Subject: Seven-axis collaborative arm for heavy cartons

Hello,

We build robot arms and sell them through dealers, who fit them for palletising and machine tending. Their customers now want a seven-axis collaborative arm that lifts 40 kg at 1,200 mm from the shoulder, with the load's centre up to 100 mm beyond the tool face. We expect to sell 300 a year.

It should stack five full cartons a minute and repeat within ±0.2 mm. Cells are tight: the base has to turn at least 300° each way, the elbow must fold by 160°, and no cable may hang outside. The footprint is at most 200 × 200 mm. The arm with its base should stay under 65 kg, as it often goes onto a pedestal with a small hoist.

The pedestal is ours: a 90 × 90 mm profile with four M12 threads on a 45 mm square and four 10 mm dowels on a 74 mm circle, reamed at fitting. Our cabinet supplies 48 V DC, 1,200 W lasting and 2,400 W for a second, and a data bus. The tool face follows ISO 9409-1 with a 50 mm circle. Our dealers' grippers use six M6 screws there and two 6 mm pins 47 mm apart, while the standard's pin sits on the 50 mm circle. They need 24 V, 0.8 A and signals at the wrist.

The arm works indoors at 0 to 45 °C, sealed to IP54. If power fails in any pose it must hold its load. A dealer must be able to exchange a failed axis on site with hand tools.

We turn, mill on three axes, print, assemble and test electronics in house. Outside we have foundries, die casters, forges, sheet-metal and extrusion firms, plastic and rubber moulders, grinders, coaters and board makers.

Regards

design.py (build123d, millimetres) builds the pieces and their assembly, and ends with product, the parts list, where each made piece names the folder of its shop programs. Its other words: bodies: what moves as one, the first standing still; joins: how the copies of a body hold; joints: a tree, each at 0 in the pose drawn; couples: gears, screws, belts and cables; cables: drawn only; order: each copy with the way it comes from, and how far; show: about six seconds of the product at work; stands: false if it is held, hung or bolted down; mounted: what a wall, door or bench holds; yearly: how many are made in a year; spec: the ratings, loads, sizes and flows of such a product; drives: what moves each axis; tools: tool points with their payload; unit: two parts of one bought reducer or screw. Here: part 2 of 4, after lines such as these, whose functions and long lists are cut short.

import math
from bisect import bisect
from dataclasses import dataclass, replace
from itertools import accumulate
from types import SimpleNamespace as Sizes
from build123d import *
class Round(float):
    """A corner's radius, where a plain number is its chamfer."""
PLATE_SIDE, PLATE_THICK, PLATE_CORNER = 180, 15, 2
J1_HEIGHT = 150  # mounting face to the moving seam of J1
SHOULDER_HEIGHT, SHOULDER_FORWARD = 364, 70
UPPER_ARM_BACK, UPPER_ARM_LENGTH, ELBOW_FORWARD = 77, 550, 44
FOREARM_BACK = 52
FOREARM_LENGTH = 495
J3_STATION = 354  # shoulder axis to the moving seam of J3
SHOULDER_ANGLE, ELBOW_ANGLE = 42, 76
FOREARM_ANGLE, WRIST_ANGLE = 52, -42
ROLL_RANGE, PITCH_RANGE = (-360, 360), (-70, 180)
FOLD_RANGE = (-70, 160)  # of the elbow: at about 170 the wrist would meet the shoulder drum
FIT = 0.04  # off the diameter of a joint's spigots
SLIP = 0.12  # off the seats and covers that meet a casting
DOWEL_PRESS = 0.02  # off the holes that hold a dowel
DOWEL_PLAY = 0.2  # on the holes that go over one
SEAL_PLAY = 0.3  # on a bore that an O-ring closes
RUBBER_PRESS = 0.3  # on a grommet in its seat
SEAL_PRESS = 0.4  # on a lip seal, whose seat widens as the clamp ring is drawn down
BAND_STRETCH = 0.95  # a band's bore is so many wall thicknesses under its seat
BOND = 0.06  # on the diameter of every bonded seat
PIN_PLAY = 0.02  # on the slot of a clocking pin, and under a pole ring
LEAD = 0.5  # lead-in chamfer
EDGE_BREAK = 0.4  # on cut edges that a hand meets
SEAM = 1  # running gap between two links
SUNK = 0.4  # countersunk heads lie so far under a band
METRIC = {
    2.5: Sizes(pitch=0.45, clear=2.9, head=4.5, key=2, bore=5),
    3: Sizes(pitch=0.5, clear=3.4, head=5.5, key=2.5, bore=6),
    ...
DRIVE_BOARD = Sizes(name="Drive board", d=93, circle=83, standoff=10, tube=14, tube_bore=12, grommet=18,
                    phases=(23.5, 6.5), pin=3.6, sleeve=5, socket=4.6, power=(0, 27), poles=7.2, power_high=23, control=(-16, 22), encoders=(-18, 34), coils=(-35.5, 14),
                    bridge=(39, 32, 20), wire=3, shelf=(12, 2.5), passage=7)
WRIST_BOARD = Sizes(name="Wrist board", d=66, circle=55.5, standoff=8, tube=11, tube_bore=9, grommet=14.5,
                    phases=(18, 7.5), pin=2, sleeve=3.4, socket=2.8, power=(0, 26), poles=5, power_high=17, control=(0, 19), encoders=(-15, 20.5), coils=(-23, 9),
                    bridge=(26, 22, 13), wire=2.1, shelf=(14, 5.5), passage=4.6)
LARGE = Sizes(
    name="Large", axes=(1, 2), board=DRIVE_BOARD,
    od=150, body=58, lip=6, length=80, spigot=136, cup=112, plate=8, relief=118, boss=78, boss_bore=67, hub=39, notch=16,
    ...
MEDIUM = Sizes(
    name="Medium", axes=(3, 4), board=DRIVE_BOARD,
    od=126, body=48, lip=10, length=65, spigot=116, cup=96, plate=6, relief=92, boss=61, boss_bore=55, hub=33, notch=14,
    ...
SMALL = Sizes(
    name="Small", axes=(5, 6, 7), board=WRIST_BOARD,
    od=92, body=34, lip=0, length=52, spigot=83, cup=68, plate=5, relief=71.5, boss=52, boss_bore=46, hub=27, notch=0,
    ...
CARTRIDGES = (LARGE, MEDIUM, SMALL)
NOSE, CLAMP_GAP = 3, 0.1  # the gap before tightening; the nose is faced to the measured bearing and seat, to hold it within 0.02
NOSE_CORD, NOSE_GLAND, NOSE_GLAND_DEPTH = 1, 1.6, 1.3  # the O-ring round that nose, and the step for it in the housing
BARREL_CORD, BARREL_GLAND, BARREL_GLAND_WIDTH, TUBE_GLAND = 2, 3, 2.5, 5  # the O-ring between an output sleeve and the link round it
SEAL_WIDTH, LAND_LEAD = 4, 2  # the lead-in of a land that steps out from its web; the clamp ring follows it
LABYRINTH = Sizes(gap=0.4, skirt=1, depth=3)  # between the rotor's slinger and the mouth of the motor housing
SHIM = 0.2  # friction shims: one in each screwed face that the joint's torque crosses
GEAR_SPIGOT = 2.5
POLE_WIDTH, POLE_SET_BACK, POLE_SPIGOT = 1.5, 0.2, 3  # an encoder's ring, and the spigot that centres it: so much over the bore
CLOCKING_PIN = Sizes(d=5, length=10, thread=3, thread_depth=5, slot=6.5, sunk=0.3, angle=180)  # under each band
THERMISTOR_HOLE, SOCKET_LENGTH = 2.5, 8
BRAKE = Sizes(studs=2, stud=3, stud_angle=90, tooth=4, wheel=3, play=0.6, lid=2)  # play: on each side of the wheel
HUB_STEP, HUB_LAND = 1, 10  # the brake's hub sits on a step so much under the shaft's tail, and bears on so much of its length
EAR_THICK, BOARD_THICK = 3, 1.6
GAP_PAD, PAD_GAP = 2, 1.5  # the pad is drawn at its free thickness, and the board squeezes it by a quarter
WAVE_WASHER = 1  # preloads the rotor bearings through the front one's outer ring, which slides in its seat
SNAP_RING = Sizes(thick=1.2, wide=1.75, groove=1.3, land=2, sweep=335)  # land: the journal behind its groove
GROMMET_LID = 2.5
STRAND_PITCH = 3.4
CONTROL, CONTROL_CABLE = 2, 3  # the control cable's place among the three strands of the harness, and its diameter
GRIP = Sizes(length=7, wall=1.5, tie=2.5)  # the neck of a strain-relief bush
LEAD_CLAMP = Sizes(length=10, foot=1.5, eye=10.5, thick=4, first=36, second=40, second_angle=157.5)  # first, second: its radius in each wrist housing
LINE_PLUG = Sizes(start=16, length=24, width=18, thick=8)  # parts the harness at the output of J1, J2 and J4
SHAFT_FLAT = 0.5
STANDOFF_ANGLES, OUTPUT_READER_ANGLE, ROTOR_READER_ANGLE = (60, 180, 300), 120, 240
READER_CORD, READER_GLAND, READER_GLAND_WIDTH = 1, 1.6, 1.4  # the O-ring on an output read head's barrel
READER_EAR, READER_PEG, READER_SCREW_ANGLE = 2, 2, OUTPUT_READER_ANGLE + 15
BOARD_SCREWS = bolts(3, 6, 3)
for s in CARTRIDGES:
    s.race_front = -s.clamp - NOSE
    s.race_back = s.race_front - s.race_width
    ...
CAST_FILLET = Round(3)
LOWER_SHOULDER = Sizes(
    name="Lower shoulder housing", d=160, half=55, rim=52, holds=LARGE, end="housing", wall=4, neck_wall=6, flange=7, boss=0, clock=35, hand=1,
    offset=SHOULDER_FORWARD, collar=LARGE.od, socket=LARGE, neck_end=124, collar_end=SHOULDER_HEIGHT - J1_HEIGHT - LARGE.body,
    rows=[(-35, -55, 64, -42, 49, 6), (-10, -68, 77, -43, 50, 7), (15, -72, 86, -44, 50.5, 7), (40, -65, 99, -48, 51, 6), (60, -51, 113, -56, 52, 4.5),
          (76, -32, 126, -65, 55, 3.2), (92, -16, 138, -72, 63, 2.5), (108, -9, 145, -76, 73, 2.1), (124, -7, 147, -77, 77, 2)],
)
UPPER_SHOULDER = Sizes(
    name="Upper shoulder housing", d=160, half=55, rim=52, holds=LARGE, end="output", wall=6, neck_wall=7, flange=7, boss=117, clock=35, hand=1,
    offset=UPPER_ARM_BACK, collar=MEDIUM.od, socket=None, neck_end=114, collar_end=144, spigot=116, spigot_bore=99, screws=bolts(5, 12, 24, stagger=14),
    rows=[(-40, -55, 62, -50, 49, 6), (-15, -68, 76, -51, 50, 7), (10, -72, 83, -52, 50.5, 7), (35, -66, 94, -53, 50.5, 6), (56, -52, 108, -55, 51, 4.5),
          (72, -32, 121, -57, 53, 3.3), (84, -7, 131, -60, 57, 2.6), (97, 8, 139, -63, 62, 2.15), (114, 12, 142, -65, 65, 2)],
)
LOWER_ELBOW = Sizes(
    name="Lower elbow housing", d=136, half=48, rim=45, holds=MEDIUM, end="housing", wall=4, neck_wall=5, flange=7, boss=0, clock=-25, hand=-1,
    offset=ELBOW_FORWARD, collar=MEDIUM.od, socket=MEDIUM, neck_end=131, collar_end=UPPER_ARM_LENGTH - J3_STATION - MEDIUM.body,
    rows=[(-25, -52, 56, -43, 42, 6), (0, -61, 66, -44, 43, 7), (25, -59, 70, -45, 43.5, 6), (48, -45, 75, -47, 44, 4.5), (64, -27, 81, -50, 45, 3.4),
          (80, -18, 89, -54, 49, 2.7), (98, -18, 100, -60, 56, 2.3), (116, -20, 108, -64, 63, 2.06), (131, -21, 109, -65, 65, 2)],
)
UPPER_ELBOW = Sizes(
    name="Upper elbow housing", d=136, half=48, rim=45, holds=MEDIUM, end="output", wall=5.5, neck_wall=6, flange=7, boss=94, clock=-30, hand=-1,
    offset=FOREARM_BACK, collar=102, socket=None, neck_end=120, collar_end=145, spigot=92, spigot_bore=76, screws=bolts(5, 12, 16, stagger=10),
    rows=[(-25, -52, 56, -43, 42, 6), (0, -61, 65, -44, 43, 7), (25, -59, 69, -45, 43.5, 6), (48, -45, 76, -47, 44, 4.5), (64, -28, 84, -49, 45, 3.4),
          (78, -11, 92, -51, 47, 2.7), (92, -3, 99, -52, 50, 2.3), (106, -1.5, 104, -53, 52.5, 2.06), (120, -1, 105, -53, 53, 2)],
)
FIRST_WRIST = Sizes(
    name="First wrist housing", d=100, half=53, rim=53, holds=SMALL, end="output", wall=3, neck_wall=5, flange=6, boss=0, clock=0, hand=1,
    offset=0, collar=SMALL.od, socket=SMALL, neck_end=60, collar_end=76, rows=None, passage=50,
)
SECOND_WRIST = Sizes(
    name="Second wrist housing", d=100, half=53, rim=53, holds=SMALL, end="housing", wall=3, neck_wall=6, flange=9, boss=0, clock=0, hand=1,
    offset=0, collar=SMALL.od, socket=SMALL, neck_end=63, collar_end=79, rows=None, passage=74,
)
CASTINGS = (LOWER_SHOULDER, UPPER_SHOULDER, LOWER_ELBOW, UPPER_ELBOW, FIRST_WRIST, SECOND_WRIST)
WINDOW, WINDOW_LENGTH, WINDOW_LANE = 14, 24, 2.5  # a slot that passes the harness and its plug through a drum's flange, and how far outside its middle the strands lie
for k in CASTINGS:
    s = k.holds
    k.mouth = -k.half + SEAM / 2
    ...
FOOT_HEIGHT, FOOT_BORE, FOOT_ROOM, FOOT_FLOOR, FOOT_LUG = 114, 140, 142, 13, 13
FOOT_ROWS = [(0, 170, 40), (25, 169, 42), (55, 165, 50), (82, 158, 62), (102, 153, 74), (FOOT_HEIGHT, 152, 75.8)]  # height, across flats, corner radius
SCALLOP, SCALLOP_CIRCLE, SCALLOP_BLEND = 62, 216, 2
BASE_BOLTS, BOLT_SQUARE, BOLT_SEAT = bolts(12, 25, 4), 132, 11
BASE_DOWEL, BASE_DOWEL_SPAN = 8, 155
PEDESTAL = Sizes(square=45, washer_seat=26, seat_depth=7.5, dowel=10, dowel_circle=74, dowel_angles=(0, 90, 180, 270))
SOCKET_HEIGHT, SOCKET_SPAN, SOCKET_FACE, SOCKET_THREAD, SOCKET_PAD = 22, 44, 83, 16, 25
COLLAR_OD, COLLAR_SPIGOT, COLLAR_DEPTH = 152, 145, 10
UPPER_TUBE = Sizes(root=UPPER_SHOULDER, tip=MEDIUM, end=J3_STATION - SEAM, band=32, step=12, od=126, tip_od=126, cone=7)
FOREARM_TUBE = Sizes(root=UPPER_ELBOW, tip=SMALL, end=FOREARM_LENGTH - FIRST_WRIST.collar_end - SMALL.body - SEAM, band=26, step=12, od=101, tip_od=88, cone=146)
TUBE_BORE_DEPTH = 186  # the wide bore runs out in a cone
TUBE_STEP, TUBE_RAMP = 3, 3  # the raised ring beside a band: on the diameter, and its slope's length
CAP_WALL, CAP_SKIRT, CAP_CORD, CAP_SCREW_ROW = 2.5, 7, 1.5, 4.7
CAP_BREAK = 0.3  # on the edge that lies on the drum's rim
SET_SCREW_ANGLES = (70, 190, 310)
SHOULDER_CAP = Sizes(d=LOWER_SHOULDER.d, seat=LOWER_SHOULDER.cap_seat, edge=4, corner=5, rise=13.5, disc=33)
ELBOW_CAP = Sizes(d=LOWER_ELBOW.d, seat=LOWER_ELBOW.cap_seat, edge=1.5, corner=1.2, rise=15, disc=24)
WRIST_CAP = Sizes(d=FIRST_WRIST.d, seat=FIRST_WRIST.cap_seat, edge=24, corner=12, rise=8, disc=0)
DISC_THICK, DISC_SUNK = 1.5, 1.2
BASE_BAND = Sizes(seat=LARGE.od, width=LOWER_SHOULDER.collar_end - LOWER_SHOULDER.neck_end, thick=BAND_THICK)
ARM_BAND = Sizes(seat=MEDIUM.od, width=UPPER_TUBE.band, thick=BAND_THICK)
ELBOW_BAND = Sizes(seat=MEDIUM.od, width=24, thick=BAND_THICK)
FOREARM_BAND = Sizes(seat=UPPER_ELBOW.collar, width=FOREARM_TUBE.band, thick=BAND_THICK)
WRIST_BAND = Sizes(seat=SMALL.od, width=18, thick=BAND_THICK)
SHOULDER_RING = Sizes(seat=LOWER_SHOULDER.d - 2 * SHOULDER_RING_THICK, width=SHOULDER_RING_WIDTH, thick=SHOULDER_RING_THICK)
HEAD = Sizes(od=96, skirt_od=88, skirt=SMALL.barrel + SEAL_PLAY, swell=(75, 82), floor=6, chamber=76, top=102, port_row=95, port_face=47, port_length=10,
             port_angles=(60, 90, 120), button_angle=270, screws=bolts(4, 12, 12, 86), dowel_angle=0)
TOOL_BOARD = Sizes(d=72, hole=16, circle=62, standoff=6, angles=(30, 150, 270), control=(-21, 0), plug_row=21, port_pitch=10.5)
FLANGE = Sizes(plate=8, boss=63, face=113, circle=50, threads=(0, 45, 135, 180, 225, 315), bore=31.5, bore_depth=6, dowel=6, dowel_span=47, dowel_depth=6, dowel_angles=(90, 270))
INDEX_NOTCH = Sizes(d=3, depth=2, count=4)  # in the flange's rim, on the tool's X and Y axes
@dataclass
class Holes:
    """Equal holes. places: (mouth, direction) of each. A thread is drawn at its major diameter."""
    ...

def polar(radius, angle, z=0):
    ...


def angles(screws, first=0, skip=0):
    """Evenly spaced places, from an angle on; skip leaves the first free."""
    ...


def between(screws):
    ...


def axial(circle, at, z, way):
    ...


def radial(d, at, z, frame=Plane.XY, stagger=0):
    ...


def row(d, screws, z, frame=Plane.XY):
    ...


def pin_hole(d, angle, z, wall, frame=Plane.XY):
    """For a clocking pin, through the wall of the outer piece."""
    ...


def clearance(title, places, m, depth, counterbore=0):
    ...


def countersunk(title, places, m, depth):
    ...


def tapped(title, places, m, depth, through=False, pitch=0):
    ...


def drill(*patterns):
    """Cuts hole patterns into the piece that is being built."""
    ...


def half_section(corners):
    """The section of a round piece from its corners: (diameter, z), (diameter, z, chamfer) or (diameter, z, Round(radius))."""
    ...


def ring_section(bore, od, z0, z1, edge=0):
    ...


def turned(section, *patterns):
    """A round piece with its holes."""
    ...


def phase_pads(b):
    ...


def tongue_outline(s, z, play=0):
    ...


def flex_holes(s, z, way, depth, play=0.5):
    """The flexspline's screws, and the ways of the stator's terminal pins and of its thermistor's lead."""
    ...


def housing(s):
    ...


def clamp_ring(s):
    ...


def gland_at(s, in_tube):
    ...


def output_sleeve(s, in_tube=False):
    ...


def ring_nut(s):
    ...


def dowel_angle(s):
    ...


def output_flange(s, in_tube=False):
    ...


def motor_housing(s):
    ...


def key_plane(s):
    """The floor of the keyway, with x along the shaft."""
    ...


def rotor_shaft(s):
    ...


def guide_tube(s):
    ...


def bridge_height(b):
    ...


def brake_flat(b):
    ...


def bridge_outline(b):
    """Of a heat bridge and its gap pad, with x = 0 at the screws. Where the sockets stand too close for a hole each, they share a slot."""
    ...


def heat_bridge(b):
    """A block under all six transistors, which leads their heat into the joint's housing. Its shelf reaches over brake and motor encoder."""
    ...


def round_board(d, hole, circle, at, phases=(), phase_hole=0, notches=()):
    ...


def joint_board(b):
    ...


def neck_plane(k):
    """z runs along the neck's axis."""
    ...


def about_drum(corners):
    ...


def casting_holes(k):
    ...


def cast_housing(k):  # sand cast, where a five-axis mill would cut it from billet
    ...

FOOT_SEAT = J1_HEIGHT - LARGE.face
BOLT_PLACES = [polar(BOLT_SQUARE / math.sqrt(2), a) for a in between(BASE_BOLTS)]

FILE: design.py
def plate_holes():
    down = Vector(0, 0, -1)
    return [tapped("base bolts", [(p + Vector(0, 0, PLATE_THICK), down) for p in BOLT_PLACES], BASE_BOLTS.m, PLATE_THICK, True),
            Holes("pedestal screws", axial(PEDESTAL.square * math.sqrt(2), between(BASE_BOLTS), PLATE_THICK, -1), METRIC[12].clear, PLATE_THICK, True,
                  counterbore=(PEDESTAL.washer_seat, PEDESTAL.seat_depth)),
            Holes("pedestal dowels", axial(PEDESTAL.dowel_circle, PEDESTAL.dowel_angles, PLATE_THICK, -1), PEDESTAL.dowel, PLATE_THICK, True, reamed=True),
            Holes("dowels", axial(BASE_DOWEL_SPAN, (90, 270), PLATE_THICK, -1), BASE_DOWEL - DOWEL_PRESS, PLATE_THICK, True, reamed=True)]


def make_mounting_plate():
    with BuildPart() as piece:
        with BuildSketch():
            RectangleRounded(PLATE_SIDE, PLATE_SIDE, PLATE_CORNER)
        extrude(amount=PLATE_THICK)
        chamfer(piece.edges().filter_by(Plane.XY), EDGE_BREAK)
        drill(*plate_holes())
    return piece.part


def foot_skin():
    with BuildPart() as body:
        for z, across, corner in FOOT_ROWS:
            with BuildSketch(Plane.XY.offset(z)):
                RectangleRounded(across, across, corner)
        loft()
        with PolarLocations(SCALLOP_CIRCLE / 2, BASE_BOLTS.count, 45):
            add(about_drum([(0, FOOT_LUG), (SCALLOP - 4, FOOT_LUG, Round(2.5)), (SCALLOP, FOOT_HEIGHT + 5), (0, FOOT_HEIGHT + 5)]), mode=Mode.SUBTRACT)
        fillet(body.faces().filter_by(GeomType.CONE).edges().filter_by(GeomType.BSPLINE), SCALLOP_BLEND)
    return body.part


def foot_holes():
    o, under, up = LARGE.out_screws, FOOT_SEAT - FOOT_FLOOR, Vector(0, 0, 1)
    sockets = [(Vector(SOCKET_FACE + 3, y, SOCKET_HEIGHT), Vector(-1, 0, 0)) for y in (-SOCKET_SPAN / 2, SOCKET_SPAN / 2)]
    return Sizes(
        under=[clearance("joint screws", axial(o.circle, angles(o), under, 1), o.m, FOOT_FLOOR, FOOT_FLOOR - UPPER_SHOULDER.flange),
               Holes("joint dowel", axial(o.circle, [-dowel_angle(LARGE)], under, 1), LARGE.dowel + DOWEL_PLAY, FOOT_FLOOR, True),
               clearance("base bolts", [(p, up) for p in BOLT_PLACES], BASE_BOLTS.m, FOOT_LUG),
               Holes("base dowels", axial(BASE_DOWEL_SPAN, (90, 270), 0, 1), BASE_DOWEL + DOWEL_PLAY, 10)],
        top=[Holes("bolt seats", [(p + up * FOOT_LUG, -up) for p in BOLT_PLACES], METRIC[12].bore, FOOT_LUG - BOLT_SEAT, flat=True)],
        front=[Holes("socket pads", sockets, SOCKET_PAD, 3, flat=True),
               tapped("sockets", [(p + way * 3, way) for p, way in sockets], SOCKET_THREAD, 20, True, 1.5)],
        side=[tapped("sleeve screws", radial(COLLAR_OD, SET_SCREW_ANGLES, FOOT_HEIGHT - COLLAR_DEPTH / 2), 3, (COLLAR_OD - COLLAR_SPIGOT) / 2, True)])


def make_foot():
    holes, under, seat = foot_holes(), FOOT_SEAT - FOOT_FLOOR, FOOT_HEIGHT - COLLAR_DEPTH - 1
    with BuildPart() as piece:
        add(foot_skin())
        revolve(half_section([
            (0, -1), (FOOT_BORE, -1), (FOOT_BORE, under, CAST_FILLET), (LARGE.pilot, under), (LARGE.pilot, FOOT_SEAT, LEAD),
            (FOOT_ROOM, FOOT_SEAT, CAST_FILLET), (FOOT_ROOM, seat),
            (COLLAR_SPIGOT, seat), (COLLAR_SPIGOT, FOOT_HEIGHT - LEAD), (COLLAR_SPIGOT + 2 * LEAD, FOOT_HEIGHT), (0, FOOT_HEIGHT)]), Axis.Z, mode=Mode.SUBTRACT)
        drill(*holes.under, *holes.top, *holes.front, *holes.side)
    return piece.part


def base_sleeve_section():
    top, low = J1_HEIGHT - SEAM, FOOT_HEIGHT - COLLAR_DEPTH
    return half_section([
        (LARGE.barrel + SEAL_PLAY, low, LEAD), (COLLAR_SPIGOT - SLIP, low, LEAD), (COLLAR_SPIGOT - SLIP, FOOT_HEIGHT), (COLLAR_OD, FOOT_HEIGHT, LEAD), (COLLAR_OD, top, 1),
        (LARGE.barrel + SEAL_PLAY, top, 1)])


def make_base_sleeve():
    return turned(base_sleeve_section())


# ---------------------------------------------------------------- tubes, caps, bands
def tube_section(t):
    """z is measured from the axis of the joint at the tube's root."""
    k, s = t.root, t.tip
    start, step = k.neck_end, k.neck_end + t.band
    seat, passage = t.end + SEAM - s.seat, s.gear_od + 0.5
    if t.tip_od < s.od:
        band = t.end - WRIST_BAND.width
        swell = [(t.tip_od, band - TUBE_RAMP), (s.od, band)]
    else:
        band = t.end - t.band
        swell = [(t.tip_od, band - t.step), (s.od + TUBE_STEP, band - t.step + TUBE_RAMP), (s.od + TUBE_STEP, band), (s.od, band)]
    return half_section([
        (k.spigot, start, LEAD), (k.collar, start, LEAD), (k.collar, step), (k.collar + TUBE_STEP, step), (k.collar + TUBE_STEP, step + t.step - TUBE_RAMP), (t.od, step + t.step), *swell,
        (s.od, t.end, LEAD), (s.barrel, t.end, LEAD), (s.barrel, seat), (passage, seat), (passage, start + TUBE_BORE_DEPTH), (k.spigot, start + TUBE_BORE_DEPTH - t.cone)])


def tube_holes(t):
    """The screws and the clocking pin at the root, and those at the tip."""
    k, s = t.root, t.tip
    near, far, root_wall, tip_wall = (k.neck_end + k.collar_end) / 2, t.end + SEAM - s.seat_row, (k.collar - k.spigot) / 2, (s.od - s.barrel) / 2
    root = Plane.XY.rotated((0, 0, -90 * k.hand))  # as the casting's neck lies
    return [countersunk("root screws", row(k.collar, k.screws, near, root), k.screws.m, root_wall), pin_hole(k.collar, CLOCKING_PIN.angle, near, root_wall, root),
            countersunk("joint screws", row(s.od, s.seat_screws, far), s.seat_screws.m, tip_wall), pin_hole(s.od, CLOCKING_PIN.angle, far, tip_wall)]


def make_upper_arm_tube():
    return turned(tube_section(UPPER_TUBE), *tube_holes(UPPER_TUBE))


def make_forearm_tube():
    return turned(tube_section(FOREARM_TUBE), *tube_holes(FOREARM_TUBE))


def dome_height(c, radius):
    sphere = (c.d ** 2 / 4 + c.rise ** 2) / (2 * c.rise)
    return c.edge + c.rise - sphere + math.sqrt(sphere ** 2 - radius ** 2)


def disc_floor(c):
    return round(dome_height(c, c.disc / 2) - DISC_SUNK, 1)


def cap_section(c):
    """z = 0 lies on the drum's rim."""
    r, seat, groove, inside, crown = c.d / 2, (c.seat - 2 * FIT) / 2, c.seat / 2 - 0.8 * CAP_CORD, c.seat / 2 - 3.5, max(c.disc / 2, 10)
    under = lambda radius: (radius, dome_height(c, radius) - CAP_WALL - 0.5)
    knee = inside - c.corner / 2 if c.corner > 2 * CAP_WALL else inside
    with BuildSketch(Plane.XZ) as section:
        with BuildLine():
            Polyline((r, c.edge), (r, CAP_BREAK), (r - CAP_BREAK, 0), (seat, 0), (seat, -0.8), (groove, -0.8), (groove, -2.8), (seat, -2.8), (seat, LEAD - CAP_SKIRT), (seat - LEAD, -CAP_SKIRT),
                     (inside, -CAP_SKIRT), *([(inside, under(knee)[1] - c.corner / 2 - 1)] if knee < inside else []), under(knee))
            ThreePointArc(under(knee), under(knee / 2), under(crown + 3))
            top = (0, disc_floor(c) if c.disc else dome_height(c, 0))
            Polyline(under(crown + 3), (0, under(crown + 3)[1]), top, *([(crown, top[1]), (crown, dome_height(c, crown))] if c.disc else []))
            ThreePointArc((crown, dome_height(c, crown)) if c.disc else top, (r / 2, dome_height(c, r / 2)), (r, c.edge))
        make_face()
        fillet(section.vertices().group_by(Axis.X)[-1].sort_by(Axis.Y)[-1], c.corner)
    return section.sketch.face()


def make_shoulder_cap():
    return turned(cap_section(SHOULDER_CAP))


def make_elbow_cap():
    return turned(cap_section(ELBOW_CAP))


def make_wrist_cap():
    return turned(cap_section(WRIST_CAP))


def disc_diameter(c):
    return c.disc - 0.4


def centre_disc(c):
    with BuildPart() as piece:
        with BuildSketch():
            Circle(disc_diameter(c) / 2)
        extrude(amount=DISC_THICK)
    return piece.part


def make_shoulder_disc():
    return centre_disc(SHOULDER_CAP)


def make_elbow_disc():
    return centre_disc(ELBOW_CAP)


def band_section(b):
    """A rubber band. Its bore is drawn as moulded, under the size of its seat."""
    bore, od = b.seat - BAND_STRETCH * b.thick, b.seat + 2 * b.thick
    return half_section([(bore, 0), (od, 0), (od, b.width, 0.4 * b.thick), (bore, b.width)])


def make_base_band():
    return turned(band_section(BASE_BAND))


def make_arm_band():
    return turned(band_section(ARM_BAND))


def make_elbow_band():
    return turned(band_section(ELBOW_BAND))


def make_forearm_band():
    return turned(band_section(FOREARM_BAND))


def make_wrist_band():
    return turned(band_section(WRIST_BAND))


def make_shoulder_ring():
    return turned(band_section(SHOULDER_RING))


# ---------------------------------------------------------------- tool head
HEAD_FLOOR = SMALL.face + HEAD.floor


def tool_head_section():
    return half_section([
        (HEAD.skirt, SEAM + SEAM / 2, LEAD), (HEAD.skirt_od, SEAM + SEAM / 2, LEAD), (HEAD.skirt_od, HEAD.swell[0]), (HEAD.od, HEAD.swell[1]),
        (HEAD.od, HEAD.top, LEAD), (HEAD.chamber, HEAD.top, LEAD), (HEAD.chamber, HEAD_FLOOR), (SMALL.pilot, HEAD_FLOOR), (SMALL.pilot, SMALL.face, LEAD), (HEAD.skirt, SMALL.face)])


def tool_head_holes():
    o, wall = SMALL.out_screws, HEAD.port_face - HEAD.chamber / 2
    ports = [*HEAD.port_angles, HEAD.button_angle]
    return Sizes(
        top=[clearance("joint screws", axial(o.circle, angles(o), HEAD_FLOOR, -1), o.m, HEAD.floor),
             Holes("dowel", axial(o.circle, [dowel_angle(SMALL)], HEAD_FLOOR, -1), SMALL.dowel + DOWEL_PLAY, HEAD.floor, True),
             tapped("standoffs", axial(TOOL_BOARD.circle, TOOL_BOARD.angles, HEAD_FLOOR, -1), 3, HEAD.floor, True),
             tapped("flange screws", axial(HEAD.screws.circle, between(HEAD.screws), HEAD.top, -1), HEAD.screws.m, 10),
             Holes("flange dowel", axial(HEAD.screws.circle, [HEAD.dowel_angle], HEAD.top, -1), SMALL.dowel - DOWEL_PRESS, 7, reamed=True)],
        pads=Holes("pads", radial(HEAD.od, ports, HEAD.port_row), 12, HEAD.od / 2 - HEAD.port_face, flat=True),
        ports=tapped("sockets and button", radial(2 * HEAD.port_face, ports, HEAD.port_row), 8, wall, True, 1))


def make_tool_head():
    holes = tool_head_holes()
    return turned(tool_head_section(), *holes.top, holes.pads, holes.ports)


def tool_flange_section():
    low, top = HEAD.top - 2, HEAD.top + FLANGE.plate
    return half_section([
        (0, low), (HEAD.chamber - FIT, low, LEAD), (HEAD.chamber - FIT, HEAD.top), (HEAD.od, HEAD.top, LEAD), (HEAD.od, top, EDGE_BREAK), (FLANGE.boss - FIT, top),
        (FLANGE.boss - FIT, FLANGE.face, LEAD), (FLANGE.bore, FLANGE.face, LEAD), (FLANGE.bore, FLANGE.face - FLANGE.bore_depth), (0, FLANGE.face - FLANGE.bore_depth)])


def tool_flange_holes():
    h = HEAD.screws
    patterns = [tapped("tool screws", axial(FLANGE.circle, FLANGE.threads, FLANGE.face, -1), 6, 8),
                clearance("flange screws", axial(h.circle, between(h), HEAD.top + FLANGE.plate, -1), h.m, FLANGE.plate, h.m + 0.4),
                Holes("dowel", axial(h.circle, [HEAD.dowel_angle], HEAD.top + FLANGE.plate, -1), SMALL.dowel + PIN_PLAY, FLANGE.plate, True, reamed=True)]
    return [replace(holes, chamfer=EDGE_BREAK) for holes in patterns]


def make_tool_flange():
    with BuildPart() as piece:
        revolve(tool_flange_section(), Axis.Z)
        with BuildSketch(Plane.XY.offset(FLANGE.face)):
            for a in FLANGE.dowel_angles:
                with Locations(polar((FLANGE.circle + FLANGE.dowel_span) / 4, a)):
                    SlotCenterToCenter((FLANGE.circle - FLANGE.dowel_span) / 2, FLANGE.dowel, rotation=a)
        extrude(amount=-FLANGE.dowel_depth, mode=Mode.SUBTRACT)
        chamfer(piece.edges(Select.LAST).group_by(Axis.Z)[-1], EDGE_BREAK)
        with BuildSketch(Plane.XY.offset(HEAD.top + FLANGE.plate)):
            with PolarLocations(HEAD.od / 2, INDEX_NOTCH.count):
                Circle(INDEX_NOTCH.d / 2)
        extrude(amount=-INDEX_NOTCH.depth, mode=Mode.SUBTRACT)
        drill(*tool_flange_holes())
    return piece.part


def make_tool_board():
    return round_board(TOOL_BOARD.d, TOOL_BOARD.hole, TOOL_BOARD.circle, TOOL_BOARD.angles)


def make_drive_heat_bridge():
    return heat_bridge(DRIVE_BOARD)


def make_wrist_heat_bridge():
    return heat_bridge(WRIST_BOARD)


def make_drive_board():
    return joint_board(DRIVE_BOARD)


def make_wrist_board():
    return joint_board(WRIST_BOARD)


def make_large_housing():
    return housing(LARGE)


def make_large_clamp_ring():
    return clamp_ring(LARGE)


def make_large_output_sleeve():
    return output_sleeve(LARGE)


def make_large_ring_nut():
    return ring_nut(LARGE)


def make_large_output_flange():
    return output_flange(LARGE)


def make_large_motor_housing():
    return motor_housing(LARGE)


def make_large_rotor_shaft():
    return rotor_shaft(LARGE)


def make_large_guide_tube():
    return guide_tube(LARGE)


def make_medium_housing():
    return housing(MEDIUM)


def make_medium_clamp_ring():
    return clamp_ring(MEDIUM)


def make_medium_output_sleeve():
    return output_sleeve(MEDIUM)


def make_medium_ring_nut():
    return ring_nut(MEDIUM)


def make_medium_output_flange():
    return output_flange(MEDIUM)


def make_medium_motor_housing():
    return motor_housing(MEDIUM)


def make_medium_rotor_shaft():
    return rotor_shaft(MEDIUM)


def make_medium_guide_tube():
    return guide_tube(MEDIUM)


def make_small_housing():
    return housing(SMALL)


def make_small_clamp_ring():
    return clamp_ring(SMALL)


def make_small_output_sleeve():
    return output_sleeve(SMALL)


def make_small_ring_nut():
    return ring_nut(SMALL)


def make_small_output_flange():
    return output_flange(SMALL)


def make_small_motor_housing():
    return motor_housing(SMALL)


def make_small_rotor_shaft():
    return rotor_shaft(SMALL)


def make_small_guide_tube():
    return guide_tube(SMALL)


def make_medium_tube_sleeve():
    return output_sleeve(MEDIUM, in_tube=True)


def make_medium_end_cover():
    return output_flange(MEDIUM, in_tube=True)


def make_small_tube_sleeve():
    return output_sleeve(SMALL, in_tube=True)


def make_small_end_cover():
    return output_flange(SMALL, in_tube=True)

def make_lower_shoulder_housing():
    return cast_housing(LOWER_SHOULDER)


def make_upper_shoulder_housing():
    return cast_housing(UPPER_SHOULDER)


def make_lower_elbow_housing():
    return cast_housing(LOWER_ELBOW)


def make_upper_elbow_housing():
    return cast_housing(UPPER_ELBOW)


def make_first_wrist_housing():
    return cast_housing(FIRST_WRIST)


def make_second_wrist_housing():
    return cast_housing(SECOND_WRIST)


def with_socket(section, key, top, depth):
    with BuildPart() as piece:
        revolve(section, Axis.Z)
        with BuildSketch(Plane.XY.offset(top)):
            RegularPolygon(key / 2, 6, major_radius=False)
        extrude(amount=-depth, mode=Mode.SUBTRACT)
    return piece.part


def socket_screw(screws):
    """ISO 4762."""
    m, length, t = screws.m, screws.length, METRIC[screws.m]
    return with_socket(half_section([(0, -length), (m, -length, min(0.12 * m, 0.6)), (m, 0), (t.head, 0), (t.head, m, 0.09 * m), (0, m)]), t.key, m, 0.55 * m)


def countersunk_screw(screws):
    """ISO 10642."""
    m, length, t = screws.m, screws.length, METRIC[screws.m]
    return with_socket(half_section([(0, -length), (m, -length, 0.1 * m), (m, (m - t.sunk) / 2), (t.sunk, 0), (0, 0)]), t.sunk_key, 0, 0.44 * m)


def set_screw(length):
    """ISO 4026, M3."""
    return with_socket(half_section([(0, -length), (3, -length, 0.36), (3, 0), (0, 0)]), 1.5, 0, 1.56)


def dowel(d, length):
    """ISO 2338."""
    return turned(ring_section(0, d, 0, length, 0.1 * d))


def clocking_pin():
    """DIN 7979 D, with the mouth of its pulling thread on z = 0."""
    p = CLOCKING_PIN
    return turned(half_section([(0, -p.length), (p.d, -p.length, 0.1 * p.d), (p.d, 0, 0.2), (p.thread, 0), (p.thread, -p.thread_depth), (0, -p.thread_depth)]))


def o_ring(bore, cord):
    with BuildPart() as piece:
        Torus((bore + cord) / 2, cord / 2)
    return piece.part


def flexspline_shim(s):
    return turned(ring_section(s.hub + 0.2, s.flex_boss, s.boss_top, s.boss_top + SHIM), *flex_holes(s, s.boss_top + SHIM, -1, SHIM))


def output_shim(s):
    o = s.out_screws
    return turned(ring_section(s.pilot + 0.2, s.pad - 2 * LEAD, s.face - SHIM, s.face),
                  clearance("", axial(o.circle, [*angles(o), dowel_angle(s)], s.face, -1), o.m, SHIM))


def spline_shim(s):
    g = s.gear_screws
    return turned(ring_section(s.room + 0.2, s.gear_od, 0, SHIM), clearance("", axial(g.circle, angles(g), SHIM, -1), g.m, SHIM))


def housing_shim(s):
    b = s.back_screws
    return turned(ring_section(s.cup + LEAD, s.spigot - LEAD, -s.length - SHIM, -s.length),
                  clearance("", axial(b.circle, [*angles(b, skip=1), CLOCKING_PIN.angle + s.quarter], -s.length, -1), b.m, SHIM))


def standoff(length, stud, tapped_to=6):
    """A hexagon spacer with an M3 stud toward -z."""
    with BuildPart() as piece:
        with BuildSketch():
            RegularPolygon(2.5, 6, major_radius=False)
        extrude(amount=length)
        revolve(ring_section(0, 3, -stud, 0), Axis.Z)
        revolve(ring_section(0, 3, length - tapped_to, length), Axis.Z, mode=Mode.SUBTRACT)
    return piece.part


def ball_track(s, split):
    """The row of balls, drawn as a ridge on the inner ring that runs in the outer one's groove."""
    middle, v = s.ball_width / 2, s.ball_width / 5
    return [(split, s.ball_width), (split, middle + v), (split + 2 * v, middle), (split, middle - v), (split, 0)]


def ball_inner(s):
    return turned(half_section([(s.ball_bore, 0, 0.3), (s.ball_bore, s.ball_width, 0.3), *ball_track(s, s.ball_ring)]))


def ball_outer(s):
    return turned(half_section([(s.ball_od, 0, 0.3), (s.ball_od, s.ball_width, 0.3), *ball_track(s, s.ball_ring + 0.1)]))


def raceway(s, side):
    """The V between the two rings of a crossed roller bearing."""
    split, middle, v = (s.journal + s.race) / 2 + 0.1 * side, (s.race_front + s.race_back) / 2, s.race_width / 5
    return [(split, s.race_front), (split, middle + v), (split + 2 * v, middle), (split, middle - v), (split, s.race_back)]


def roller_inner(s):
    return turned(half_section([(s.journal, s.race_back, 0.6), (s.journal, s.race_front, 0.6), *raceway(s, -1)]))


def roller_outer(s):
    return turned(half_section([(s.race, s.race_back, 0.6), (s.race, s.race_front, 0.6), *raceway(s, 1)]))


def lip_seal(s):
    w = SEAL_WIDTH
    return turned(half_section([(s.seal + SEAL_PRESS, -w, 0.5), (s.seal + SEAL_PRESS, -0.3), (s.land + 2, -0.3), (s.land - 0.08, -w / 2), (s.land - 0.08, -w / 2 - 0.5), (s.land + 2, -w)]))


def flexspline(s):
    inside, web = s.flex - 2 * s.flex_wall, s.base_from - 1.5
    return turned(half_section([
        (s.hub, s.boss_top + SHIM, LEAD), (s.flex_boss, s.boss_top + SHIM), (s.flex_boss, web), (s.flex, web), (s.flex, s.gear_to), (inside, s.gear_to),
        (inside, web + s.flex_wall), (s.flex_boss, web + s.flex_wall), (s.flex_boss, s.base_from), (s.hub, s.base_from, LEAD)]),
        *flex_holes(s, s.base_from, -1, s.base_from - s.boss_top))


def circular_spline(s):
    g, low, top, back, front = s.gear_screws, s.gear_from - GEAR_SPIGOT, s.gear_to + GEAR_SPIGOT, s.gear_from + SHIM, s.gear_to - SHIM
    return turned(half_section([
        (s.flex + 0.2, low), (s.room - FIT, low, 0.3), (s.room - FIT, back), (s.gear_od, back), (s.gear_od, front), (s.room - FIT, front),
        (s.room - FIT, top, 0.3), (s.flex + 0.2, top)]), clearance("", axial(g.circle, angles(g), front, -1), g.m, front - back))


def wave_generator(s):
    """The cam with its thin ball bearing, drawn round, and in one with the Oldham coupling in its hub."""
    od, cam, hub, web = s.flex - 2 * s.flex_wall - 0.1, 0.72 * s.flex, s.shaft + 12, (s.gear_from + s.gear_to) / 2
    with BuildPart() as piece:
        revolve(half_section([
            (s.shaft + 0.02, s.gear_from, LEAD), (od, s.gear_from, LEAD), (od, s.gear_to, LEAD), (cam - 8, s.gear_to), (cam - 8, web), (hub, web), (hub, s.gear_to),
            (s.shaft + 0.02, s.gear_to)] if cam - 8 > hub else [(s.shaft + 0.02, s.gear_from, LEAD), (od, s.gear_from, LEAD), (od, s.gear_to, LEAD), (s.shaft + 0.02, s.gear_to)]), Axis.Z)
        with BuildSketch(Plane.XY.offset(s.gear_from)):
            with Locations((s.shaft / 2, 0)):
                Rectangle(2 * (s.key - s.key_depth + 0.2), s.key + 0.02)
        extrude(amount=s.gear_to - s.gear_from, mode=Mode.SUBTRACT)
    return piece.part


def parallel_key(s):
    """DIN 6885 A."""
    with BuildPart() as piece:
        with BuildSketch(key_plane(s)):
            SlotOverall(s.key_length - 0.1, s.key)
        extrude(amount=s.key)
    return piece.part


def retaining_ring(s):
    with BuildPart() as piece:
        revolve(ring_section(s.clip_groove, s.shaft + 2.4, s.gear_to, s.gear_to + s.clip), Axis.Z, 335)
    return piece.part


def snap_ring(s):
    """DIN 9925: it has no lugs, so it passes the lip of the bearing's seat."""
    with BuildPart() as piece:
        revolve(ring_section(s.snap_groove, s.snap_groove + 2 * SNAP_RING.wide, s.rear_ball - SNAP_RING.thick, s.rear_ball), Axis.Z, SNAP_RING.sweep)
    return piece.part


def wave_washer(s):
    return turned(ring_section(s.ball_ring + 1.5, s.ball_od - 1, s.shaft_front, s.shaft_front + WAVE_WASHER))


def stator(s):
    """Potted in resin, with a terminal ring or tongue from which three insulated copper pins reach back to the board."""
    b, od, bore, low, top = s.board, s.stator - BOND, s.rotor + 1, s.winding_back, s.stack_to + s.overhang
    ring, bare = 2 * b.phases[0] - b.sleeve - 1, s.board_under + SOCKET_LENGTH - BOARD_THICK + 0.5
    inside = [(s.winding_bore, low)] if s.trough else [(s.winding_bore, s.stack_from - 1), (ring, s.stack_from - 1), (ring, low)]
    with BuildPart() as piece:
        revolve(half_section([
            (bore, s.stack_from), (s.winding_bore, s.stack_from), *inside, (s.stator - 4, low, 1.5), (s.stator - 4, s.stack_from),
            (od, s.stack_from, LEAD), (od, s.stack_to), (s.stator - 4, s.stack_to), (s.stator - 4, top, 1.5), (s.winding_bore, top, 1), (s.winding_bore, s.stack_to), (bore, s.stack_to)]), Axis.Z)
        if s.trough:
            extrude(tongue_outline(s, s.terminal_face), amount=s.stack_from - 1 - s.terminal_face)
        with Locations(*phase_pads(b)):
            add(about_drum([(0, s.board_under), (b.pin, s.board_under, LEAD), (b.pin, bare), (b.sleeve, bare, LEAD), (b.sleeve, s.terminal_face), (0, s.terminal_face)]))
    return piece.part


def phase_socket(b):
    """A spring contact for a terminal pin, soldered into a board; z = 0 is the board's underside."""
    return turned(half_section([(b.pin, BOARD_THICK), (b.socket, BOARD_THICK), (b.socket, BOARD_THICK - SOCKET_LENGTH), (b.pin, BOARD_THICK - SOCKET_LENGTH, 0.2)]))


def magnet_rotor(s):
    """The magnets' sleeve ends in a slinger, which throws the gear's grease back against the cup. Its skirt runs in the motor housing's mouth as a labyrinth."""
    sleeve, under, top = s.rotor - 2, s.slinger, s.gear_from - 0.7
    outer, inner, hem = s.stator - 2 * LABYRINTH.gap, s.stator - 2 * (LABYRINTH.gap + LABYRINTH.skirt), s.slinger - LABYRINTH.depth
    return turned(half_section([
        (s.shaft + BOND, s.stack_from, LEAD), (s.rotor, s.stack_from, LEAD), (s.rotor, under), (inner, under), (inner, hem), (outer, hem), (outer, under),
        (s.can, under), (s.can, top), (sleeve, top), (sleeve, s.stack_to), (s.shaft + BOND, s.stack_to, LEAD)]))


def rotor_reader_place(s, z=0):
    return polar(s.tail / 2 + 7.5, ROTOR_READER_ANGLE, z)


def brake_body(s):
    """A stud brake on three ears. Springs push its studs between the star wheel's teeth; they are drawn pulled back by the coil. A flat passes the terminal pins."""
    bore, slot, front = s.tail + 7, s.star + 1, s.brake_front
    floor = front - BRAKE.lid - BRAKE.wheel - 2 * BRAKE.play
    with BuildPart() as piece:
        revolve(half_section([(bore, s.brake_back), (s.brake, s.brake_back), (s.brake, front, LEAD), (bore, front), (bore, front - BRAKE.lid), (slot, front - BRAKE.lid),
                              (slot, floor), (bore, floor)]), Axis.Z)
        with BuildSketch(Plane.XY.offset(s.brake_back)):
            for a in STANDOFF_ANGLES:
                SlotCenterPoint(polar((s.board.circle + s.brake - 4) / 4, a), polar(s.board.circle / 2, a), 8)
            Circle(bore / 2, mode=Mode.SUBTRACT)
        extrude(amount=EAR_THICK)
        with BuildSketch(Plane.XY.offset(s.brake_back)):
            with Locations((brake_flat(s.board), 0)):
                Rectangle(s.brake, s.brake / 2 + 8, align=(Align.MIN, Align.CENTER))
        extrude(amount=s.brake_length, mode=Mode.SUBTRACT)
        with BuildSketch(Plane.XY.offset(floor)):
            with PolarLocations((slot + bore) / 4, BRAKE.studs, BRAKE.stud_angle):
                Circle(min(BRAKE.stud, (slot - bore) / 2 - 0.5) / 2)
        extrude(amount=0.1)
        drill(clearance("", axial(s.board.circle, STANDOFF_ANGLES, s.brake_back, 1), 3, EAR_THICK),
              Holes("", [(rotor_reader_place(s, s.brake_back), Vector(0, 0, 1))], READER_PEG + BOND, READER_PEG + 0.5, flat=True))
    return piece.part


def brake_disc(s):
    """The star wheel on its slip clutch. The hub stops on the shaft's shoulder and is bonded on a short land with the flat, so that a puller takes it off cold.
    It reaches out at the back, and carries the motor encoder's pole ring."""
    hub, step, seat = s.tail + 6, s.tail + POLE_SPIGOT, s.tail - HUB_STEP
    with BuildPart() as piece:
        revolve(half_section([(0, s.shaft_back), (step, s.shaft_back, 0.3), (step, s.brake_back - 1), (hub, s.brake_back - 1), (hub, s.hub_front), (0, s.hub_front)]), Axis.Z)
        with BuildSketch(Plane.XY.offset(s.brake_front - BRAKE.lid - BRAKE.play)):
            Circle(s.star / 2)
            Rectangle(s.star, BRAKE.tooth, mode=Mode.INTERSECT)
        extrude(amount=-BRAKE.wheel)
        with BuildSketch(Plane.XY.offset(s.shaft_back)):
            Circle((seat + FIT) / 2)
            with Locations((seat / 2, 0)):
                Rectangle(2 * SHAFT_FLAT - FIT, seat, mode=Mode.SUBTRACT)
        extrude(amount=s.hub_front - s.shaft_back, mode=Mode.SUBTRACT)
        revolve(half_section([(0, s.shaft_back + HUB_LAND), (s.tail, s.shaft_back + HUB_LAND), (s.tail, s.hub_front - 2), (seat + FIT, s.hub_front - 2),
                              (seat + FIT, s.hub_front - 0.3), (seat + FIT + 0.6, s.hub_front), (0, s.hub_front)]), Axis.Z, mode=Mode.SUBTRACT)
    return piece.part


def output_pole_ring(s):
    return turned(ring_section(s.neck_bore + POLE_SPIGOT + PIN_PLAY, s.poles, s.sleeve_end, s.pole_front))


def reader_ring_height(s):
    return s.plate_back + s.plate / 2


def reader_ring_bore(s):
    return s.reader - 2 * READER_CORD


def output_reader(s):
    """Its potted barrel centres it in the housing and carries an O-ring; the screw in its ear clocks it."""
    barrel, floor = s.reader - BOND, s.reader - READER_GLAND
    near, far = (reader_ring_height(s) + side * READER_GLAND_WIDTH / 2 for side in (-1, 1))
    eye, screw = polar(s.reader_radius, OUTPUT_READER_ANGLE), polar(s.board.circle / 2, READER_SCREW_ANGLE)
    with BuildPart() as piece:
        with BuildSketch(Plane.XY.offset(s.plate_back)):
            SlotCenterPoint((eye + screw) / 2, screw, 6)
            with Locations(eye):
                Circle(s.reader / 2 + 0.75)
        extrude(amount=-READER_EAR)
        with Locations(eye):
            add(about_drum([(0, s.plate_back), (barrel, s.plate_back), (barrel, near), (floor, near), (floor, far), (barrel, far), (barrel, s.plate_front + 0.8, LEAD), (0, s.plate_front + 0.8)]))
        drill(reader_screw_hole(s))
    return piece.part


def reader_screw_hole(s):
    return clearance("", axial(s.board.circle, [READER_SCREW_ANGLE], s.plate_back - READER_EAR, 1), BOARD_SCREWS.m, READER_EAR)


def rotor_pole_ring(s):
    return turned(ring_section(s.tail + POLE_SPIGOT + PIN_PLAY, s.tail + 9, s.shaft_back, s.brake_back - 1, 0.3))


def rotor_reader(s):
    """A peg places it on the brake."""
    with BuildPart() as piece:
        with BuildSketch(Plane.XY.offset(s.brake_back)):
            with Locations(polar(s.tail / 2 + 8, ROTOR_READER_ANGLE)):
                RectangleRounded(5.5, 9, 1, rotation=ROTOR_READER_ANGLE)
        extrude(amount=-5)
        with BuildSketch(Plane.XY.offset(s.brake_back)):
            with Locations(rotor_reader_place(s)):
                Circle(READER_PEG / 2)
        extrude(amount=READER_PEG)
    return piece.part


def thickness(b, strand):
    return CONTROL_CABLE if strand == CONTROL else b.wire


def side_of(strand):
    """The control cable lies in the middle, a power wire on each side."""
    return (1, -1, 0)[strand]


def lane(b, strand, z=0, turn=0):
    """A strand's place in the guide tube."""
    return polar(side_of(strand) * b.tube_bore / 3, turn, z)


def strand_holes(b, place, way, depth, strands=range(3)):
    return [Holes("", [(Vector(place(strand)), Vector(way))], thickness(b, strand), depth, True) for strand in strands]


def rear_grip(b):
    """A slit push-in bush with its collar on z = 0, in which the guide tube turns. A tie round its neck grips the strands, so that no twist gets to the board's plugs."""
    bore, seat, neck, tie = b.tube + 0.4, b.grommet + RUBBER_PRESS, 2 * b.tube_bore / 3 + b.wire + 2 * GRIP.wall, GRIP.length - 1
    return turned(half_section([
        (bore, -2.5), (seat, -2.5, 0.3), (seat, 0), (b.grommet + 3, 0), (b.grommet + 3, GROMMET_LID, 0.5), (neck, GROMMET_LID), (neck, tie - GRIP.tie), (neck + 2, tie - GRIP.tie),
        (neck + 2, tie), (neck, tie), (neck, GRIP.length, 0.5), (0, GRIP.length), (0, 0.5), (bore, 0.5)]),
        *strand_holes(b, lambda strand: lane(b, strand, GRIP.length), (0, 0, -1), GRIP.length))


def front_grip(b):
    """The front bush of J7. Its slit plug is squeezed on the control cable by the guide tube."""
    bore, seat, plug = b.tube - 0.4, b.grommet + RUBBER_PRESS, b.tube_bore + RUBBER_PRESS
    return turned(half_section([
        (bore, -2.5), (seat, -2.5, 0.3), (seat, 0), (b.grommet + 3, 0), (b.grommet + 3, GROMMET_LID, 0.5), (CONTROL_CABLE, GROMMET_LID, 0.5),
        (CONTROL_CABLE, -GRIP.length), (plug, -GRIP.length, LEAD), (plug, 0), (bore, 0)]))


def lead_clamp(strands):
    """A stuck-on mount with its tie drawn tight round the strands, which run along x."""
    c, width = LEAD_CLAMP, (len(strands) + 1) * STRAND_PITCH
    with BuildPart() as piece:
        with BuildSketch():
            RectangleRounded(c.length, width, 1)
        extrude(amount=c.foot)
        with BuildSketch(Plane.YZ):
            RectangleRounded(width - 0.8, c.eye + CONTROL_CABLE, 1, align=(Align.CENTER, Align.MIN))
        extrude(amount=-c.thick)
        drill(*strand_holes(WRIST_BOARD, lambda strand: (0, side_of(strand) * STRAND_PITCH, c.eye), (-1, 0, 0), c.thick, strands))
    return piece.part


def grommet(b, rear):
    """A push-in bush with its collar on z = 0. The strands turn freely in its rounded mouth, so their twist spreads into the coil beyond it.
    The front one grips the guide tube; in the rear one the tube turns."""
    bore, floor, seat = b.tube + (0.4 if rear else -0.4), 0.5 * rear, b.grommet + RUBBER_PRESS
    top = floor + GROMMET_LID
    return turned(half_section([(bore, -2.5), (seat, -2.5, 0.3), (seat, 0), (b.grommet + 3, 0), (b.grommet + 3, top, 0.5), (b.tube_bore, top, Round(2)), (b.tube_bore, floor), (bore, floor)]))


def line_plug():
    """Plug and coupler, mated, along x; z = 0 is the face that it is stuck on."""
    with BuildPart() as piece:
        with BuildSketch(Plane.YZ.offset(LINE_PLUG.start)):
            with Locations((0, LINE_PLUG.thick / 2)):
                RectangleRounded(LINE_PLUG.width, LINE_PLUG.thick, 1.5)
        extrude(amount=LINE_PLUG.length)
    return piece.part


def gap_pad(b):
    with BuildPart() as piece:
        with BuildSketch(Plane.XY.offset(bridge_height(b))):
            add(bridge_outline(b))
        extrude(amount=GAP_PAD)
    return piece.part


def window_lane(strand, z=0):
    """A strand's place in a window, from its middle."""
    return Vector(WINDOW_LANE, (1 - strand) * STRAND_PITCH, z)


def window_bush(b):
    """A slit grommet, which its window squeezes on the strands."""
    thick = UPPER_SHOULDER.flange
    with BuildPart() as piece:
        with BuildSketch():
            SlotOverall(WINDOW_LENGTH + RUBBER_PRESS, WINDOW + RUBBER_PRESS, rotation=90)
        extrude(amount=thick)
        drill(*strand_holes(b, lambda strand: window_lane(strand, thick), (0, 0, -1), thick))
    return piece.part


def round_socket(thread, length, flange, nose, reach):
    """A panel socket: its thread points to -z."""
    with BuildPart() as piece:
        with BuildSketch():
            RegularPolygon(flange / 2, 6)
        extrude(amount=reach / 4)
        revolve(half_section([(0, -length), (thread, -length, LEAD), (thread, 0), (nose, 0), (nose, reach, LEAD), (nose - 3, reach), (nose - 3, reach / 2), (0, reach / 2)]), Axis.Z)
    return piece.part


def push_button():
    return turned(half_section([(0, -HEAD.port_length), (8, -HEAD.port_length, LEAD), (8, 0), (11, 0), (11, 2, LEAD), (7, 2), (7, 3.5, LEAD), (0, 3.5)]))


# ---------------------------------------------------------------- places
def frame(x, z):
    return Location(Plane((0, 0, 0), x_dir=x, z_dir=z))


FLIP = Rot(180, 0, 0)
BASE = Pos(0, 0, PLATE_THICK)
SHOULDER = BASE * Pos(SHOULDER_FORWARD, 0, SHOULDER_HEIGHT)
SHOULDER_OUT = SHOULDER * Pos(0, -2 * LOWER_SHOULDER.half, 0) * Rot(0, SHOULDER_ANGLE, 0)
UPPER_ARM = SHOULDER_OUT * Pos(-UPPER_ARM_BACK, 0, 0)
ELBOW = UPPER_ARM * Pos(ELBOW_FORWARD, 0, UPPER_ARM_LENGTH)
ELBOW_OUT = ELBOW * Pos(0, 2 * LOWER_ELBOW.half, 0) * Rot(0, ELBOW_ANGLE, 0)
FOREARM = ELBOW_OUT * Pos(-FOREARM_BACK, 0, 0)
WRIST = FOREARM * Pos(0, 0, FOREARM_LENGTH) * Rot(0, 0, FOREARM_ANGLE)
WRIST_OFFSET = FIRST_WRIST.half + SEAM / 2 + SMALL.body + SECOND_WRIST.collar_end
HAND = WRIST * Pos(0, WRIST_OFFSET, 0) * Rot(0, WRIST_ANGLE, 0)

LOWER_SHOULDER.at = SHOULDER * frame((0, 0, -1), (0, 1, 0))
UPPER_SHOULDER.at = SHOULDER_OUT * frame((0, 0, 1), (0, -1, 0))
LOWER_ELBOW.at = ELBOW * frame((0, 0, -1), (0, -1, 0))
UPPER_ELBOW.at = ELBOW_OUT * frame((0, 0, 1), (0, 1, 0))
FIRST_WRIST.at = WRIST * frame((0, 0, -1), (0, -1, 0))
SECOND_WRIST.at = HAND * frame((0, -1, 0), (0, 0, -1))
UPPER_TUBE.at, FOREARM_TUBE.at = UPPER_ARM, FOREARM


def neck_at(k, x=0):
    return k.at * neck_plane(k).location * Pos(0, 0, x)


def in_socket(k):
    """The housing of a roll joint, in the collar of a casting."""
    return neck_at(k, k.collar_end + k.socket.body)


def in_drum(k):
    """The housing or the output of a joint, on the flange of a casting."""
    if k.end == "housing":
        return k.at * Pos(0, 0, k.flange_front - SHIM - k.holds.length) * Rot(0, 0, k.clock) * FLIP
    return k.at * Pos(0, 0, k.flange_front - k.holds.face)


def axis(name, size, housing_at, output_at, parent, child, inverted, angle, limits, way, in_tube=False):
    """inverted: the output faces the base, and the housing turns with the next link."""
    fixed, turning = (child, parent) if inverted else (parent, child)
    return Sizes(name=name, size=size, housing=housing_at, output=output_at, parent=parent, child=child, fixed=fixed, turning=turning,
                 rotor=f"{name} rotor", inverted=inverted, angle=angle, range=[limit - angle for limit in limits], way=way, in_tube=in_tube)


AXES = [
    axis("J1", LARGE, in_socket(LOWER_SHOULDER), BASE * Pos(0, 0, J1_HEIGHT) * FLIP, "base", "shoulder", True, 0, ROLL_RANGE, -1),
    axis("J2", LARGE, in_drum(LOWER_SHOULDER), in_drum(UPPER_SHOULDER), "shoulder", "upper arm", False, SHOULDER_ANGLE, PITCH_RANGE, -1),
    axis("J3", MEDIUM, in_socket(LOWER_ELBOW), UPPER_ARM * Pos(0, 0, J3_STATION) * FLIP, "upper arm", "elbow", True, 0, ROLL_RANGE, -1, in_tube=True),
    axis("J4", MEDIUM, in_drum(LOWER_ELBOW), in_drum(UPPER_ELBOW), "elbow", "forearm", False, ELBOW_ANGLE, FOLD_RANGE, 1),
    axis("J5", SMALL, in_socket(FIRST_WRIST), FOREARM * Pos(0, 0, FOREARM_TUBE.end + SEAM) * FLIP, "forearm", "wrist", True, FOREARM_ANGLE, ROLL_RANGE, -1, in_tube=True),
    axis("J6", SMALL, in_socket(SECOND_WRIST), in_drum(FIRST_WRIST), "wrist", "hand", True, WRIST_ANGLE, ROLL_RANGE, -1),
    axis("J7", SMALL, in_drum(SECOND_WRIST), in_drum(SECOND_WRIST), "hand", "tool", False, 0, ROLL_RANGE, 1),
]
J1, J2, J3, J4, J5, J6, J7 = AXES
for s in CARTRIDGES:
    s.housings, s.outputs = [AXES[n - 1].housing for n in s.axes], [AXES[n - 1].output for n in s.axes]
    s.flanges = [j.output for j in AXES if j.size is s and not j.in_tube]
TOOL = J7.output
J1.plug = BASE * Pos(0, 0, FOOT_SEAT - FOOT_FLOOR) * FLIP
J2.plug, J4.plug = (k.at * Rot(0, 0, k.clock) * Pos(0, 0, k.boss_top) for k in (UPPER_SHOULDER, UPPER_ELBOW))
J6.clamp = FIRST_WRIST.at * Pos(LEAD_CLAMP.first, 0, FIRST_WRIST.flange_back)
J7.clamp = SECOND_WRIST.at * Rot(0, 0, LEAD_CLAMP.second_angle) * Pos(LEAD_CLAMP.second, 0, SECOND_WRIST.flange_back) * Rot(0, 0, 90)


def window_place(k):
    return k.at * Rot(0, 0, k.clock) * Pos(k.window, 0, k.flange_front)


def seats(frames, holes, sunk=0):
    """Where the screws of a hole pattern sit, in each frame."""
    depth = holes.counterbore[1] if holes.counterbore else SUNK if holes.countersink else sunk
    return [at * Location(Plane(mouth + way * depth, z_dir=-way)) for at in frames for mouth, way in holes.places]


def flange_seats(k):
    return seats([k.at], casting_holes(k).flange[0])


def collar_seats(k):
    return seats([k.at], casting_holes(k).collar)


def ball_places(s):
    return [at * Pos(0, 0, z) for at in s.housings for z in (s.rear_ball, s.front_ball)]


def board_place(j):
    return j.housing * Pos(0, 0, j.size.board_under) * FLIP


def bridge_place(j):
    return j.housing * Pos(j.size.board.bridge[0], 0, j.size.plate_back) * FLIP


def standoff_places(s, height=0):
    return [at * Pos(polar(s.board.circle / 2, a, s.brake_back - height)) * FLIP for at in s.housings for a in STANDOFF_ANGLES]


def tool_standoff_places(height=0):
    return [TOOL * Pos(polar(TOOL_BOARD.circle / 2, a, HEAD_FLOOR + height)) for a in TOOL_BOARD.angles]


def barrel_ring_places(s):
    return [j.output * Pos(0, 0, gland_at(s, j.in_tube) + BARREL_GLAND_WIDTH / 2) for j in AXES if j.size is s]


def nose_ring_places(s):
    return [at * Pos(0, 0, -s.clamp - (CLAMP_GAP + NOSE_GLAND_DEPTH) / 2) for at in s.housings]


def reader_ring_places(s):
    return [at * Pos(polar(s.reader_radius, OUTPUT_READER_ANGLE, reader_ring_height(s))) for at in s.housings]


def dowel_place(j):
    return j.output * Pos(polar(j.size.out_screws.circle / 2, dowel_angle(j.size), j.size.face - 6))


def housing_dowel_place(j):
    s = j.size
    return j.housing * Pos(polar(s.back_screws.circle / 2, CLOCKING_PIN.angle + s.quarter, -s.length - 4))


def spline_shim_places(s):
    return [at * Pos(0, 0, z) for at in s.outputs for z in (s.gear_from, s.gear_to - SHIM)]


def pin_place(at, hole):
    """A clocking pin lies just under the skin of the outer piece."""
    return seats([at], hole, CLOCKING_PIN.sunk)[0]


def pin_places():
    """From the base outward."""
    shoulder, elbow, first, second = (pin_place(k.at, casting_holes(k).pin) for k in CASTINGS if k.socket)
    upper, fore = ([pin_place(t.at, hole) for hole in tube_holes(t)[1::2]] for t in (UPPER_TUBE, FOREARM_TUBE))
    return [shoulder, *upper, elbow, *fore, first, second]


def phase_socket_places(axes):
    return [board_place(j) * Pos(p) for j in axes for p in phase_pads(j.size.board)]


def cap_place(k, z=0):
    return k.at * Pos(0, 0, k.rim + z)


def cap_screw_places(k):
    """Set screws bear on the cap's skirt."""
    return seats([k.at], casting_holes(k).cap, (k.d - k.cap_seat) / 2 + FIT - 3)


def copies(piece, places):
    return [at * piece for at in places]


if __name__ == "__main__":
    assembly = Compound(children=[
        Pos(0, 0, 0) * make_mounting_plate(),  # Mounting plate-1
        BASE * make_foot(),  # Foot-1
        BASE * make_base_sleeve(),  # Base sleeve-1
        *copies(dowel(BASE_DOWEL, 20), [Pos(0, y, PLATE_THICK - 12) for y in (BASE_DOWEL_SPAN / 2, -BASE_DOWEL_SPAN / 2)]),  # Base dowel
        *copies(socket_screw(BASE_BOLTS), [BASE * Pos(p) * Pos(0, 0, BOLT_SEAT) for p in BOLT_PLACES]),  # Base bolt
        *copies(set_screw(3), seats([BASE], foot_holes().side[0], (COLLAR_OD - COLLAR_SPIGOT + SLIP) / 2 - 3)),  # Sleeve set screw
        seats([BASE], foot_holes().front[1])[0] * round_socket(SOCKET_THREAD, 16, 24, 19, 16),  # Power socket-1
        seats([BASE], foot_holes().front[1])[1] * round_socket(SOCKET_THREAD, 16, 24, 19, 16),  # Data socket-1
        LOWER_SHOULDER.at * make_lower_shoulder_housing(),  # Lower shoulder housing-1
        UPPER_SHOULDER.at * make_upper_shoulder_housing(),  # Upper shoulder housing-1
        LOWER_ELBOW.at * make_lower_elbow_housing(),  # Lower elbow housing-1
        UPPER_ELBOW.at * make_upper_elbow_housing(),  # Upper elbow housing-1
        FIRST_WRIST.at * make_first_wrist_housing(),  # First wrist housing-1
        SECOND_WRIST.at * make_second_wrist_housing(),  # Second wrist housing-1

        UPPER_ARM * make_upper_arm_tube(),  # Upper arm tube-1
        FOREARM * make_forearm_tube(),  # Forearm tube-1
        *copies(countersunk_screw(UPPER_SHOULDER.screws), seats([UPPER_ARM], tube_holes(UPPER_TUBE)[0]) + seats([FOREARM], tube_holes(FOREARM_TUBE)[0])),  # Root screw
        *copies(countersunk_screw(MEDIUM.seat_screws), seats([UPPER_ARM], tube_holes(UPPER_TUBE)[2])),  # Upper arm screw
        *copies(countersunk_screw(SMALL.seat_screws), seats([FOREARM], tube_holes(FOREARM_TUBE)[2])),  # Forearm screw
        *copies(clocking_pin(), pin_places()),  # Clocking pin
        neck_at(LOWER_SHOULDER, LOWER_SHOULDER.neck_end) * make_base_band(),  # Base band-1
        LOWER_SHOULDER.at * Pos(0, 0, LOWER_SHOULDER.mouth + SHOULDER_RING.width) * FLIP * make_shoulder_ring(),  # Shoulder ring-1
        *copies(make_arm_band(), [UPPER_ARM * Pos(0, 0, UPPER_SHOULDER.neck_end), UPPER_ARM * Pos(0, 0, UPPER_TUBE.end) * FLIP]),  # Arm band
        neck_at(LOWER_ELBOW, LOWER_ELBOW.neck_end) * make_elbow_band(),  # Elbow band-1
        FOREARM * Pos(0, 0, UPPER_ELBOW.neck_end) * make_forearm_band(),  # Forearm band-1
        *copies(make_wrist_band(), [FOREARM * Pos(0, 0, FOREARM_TUBE.end) * FLIP, *(neck_at(k, k.neck_end) for k in CASTINGS[4:])]),  # Wrist band
        *copies(make_shoulder_cap(), [cap_place(k) for k in CASTINGS[0:2]]),  # Shoulder cap
        *copies(o_ring(SHOULDER_CAP.seat - 2 * CAP_CORD, CAP_CORD), [cap_place(k, -1.8) for k in CASTINGS[0:2]]),  # Shoulder O ring
        *copies(make_shoulder_disc(), [cap_place(k, disc_floor(SHOULDER_CAP)) for k in CASTINGS[0:2]]),  # Shoulder disc
        *copies(make_elbow_cap(), [cap_place(k) for k in CASTINGS[2:4]]),  # Elbow cap
        *copies(o_ring(ELBOW_CAP.seat - 2 * CAP_CORD, CAP_CORD), [cap_place(k, -1.8) for k in CASTINGS[2:4]]),  # Elbow O ring
        *copies(make_elbow_disc(), [cap_place(k, disc_floor(ELBOW_CAP)) for k in CASTINGS[2:4]]),  # Elbow disc
        *copies(make_wrist_cap(), [cap_place(k) for k in CASTINGS[4:6]]),  # Wrist cap
        *copies(o_ring(WRIST_CAP.seat - 2 * CAP_CORD, CAP_CORD), [cap_place(k, -1.8) for k in CASTINGS[4:6]]),  # Wrist O ring
        *copies(set_screw(3), [at for k in CASTINGS for at in cap_screw_places(k)]),  # Cap set screw
        *copies(make_large_housing(), LARGE.housings),  # Large housing
        *copies(make_large_clamp_ring(), LARGE.housings),  # Large clamp ring
        *copies(make_large_motor_housing(), LARGE.housings),  # Large motor housing
        *copies(make_large_rotor_shaft(), LARGE.housings),  # Large rotor shaft
        *copies(make_large_output_sleeve(), LARGE.flanges),  # Large output sleeve
        *copies(make_large_ring_nut(), LARGE.outputs),  # Large ring nut
        *copies(make_large_output_flange(), LARGE.flanges),  # Large output flange
        *copies(make_large_guide_tube(), LARGE.outputs),  # Large guide tube
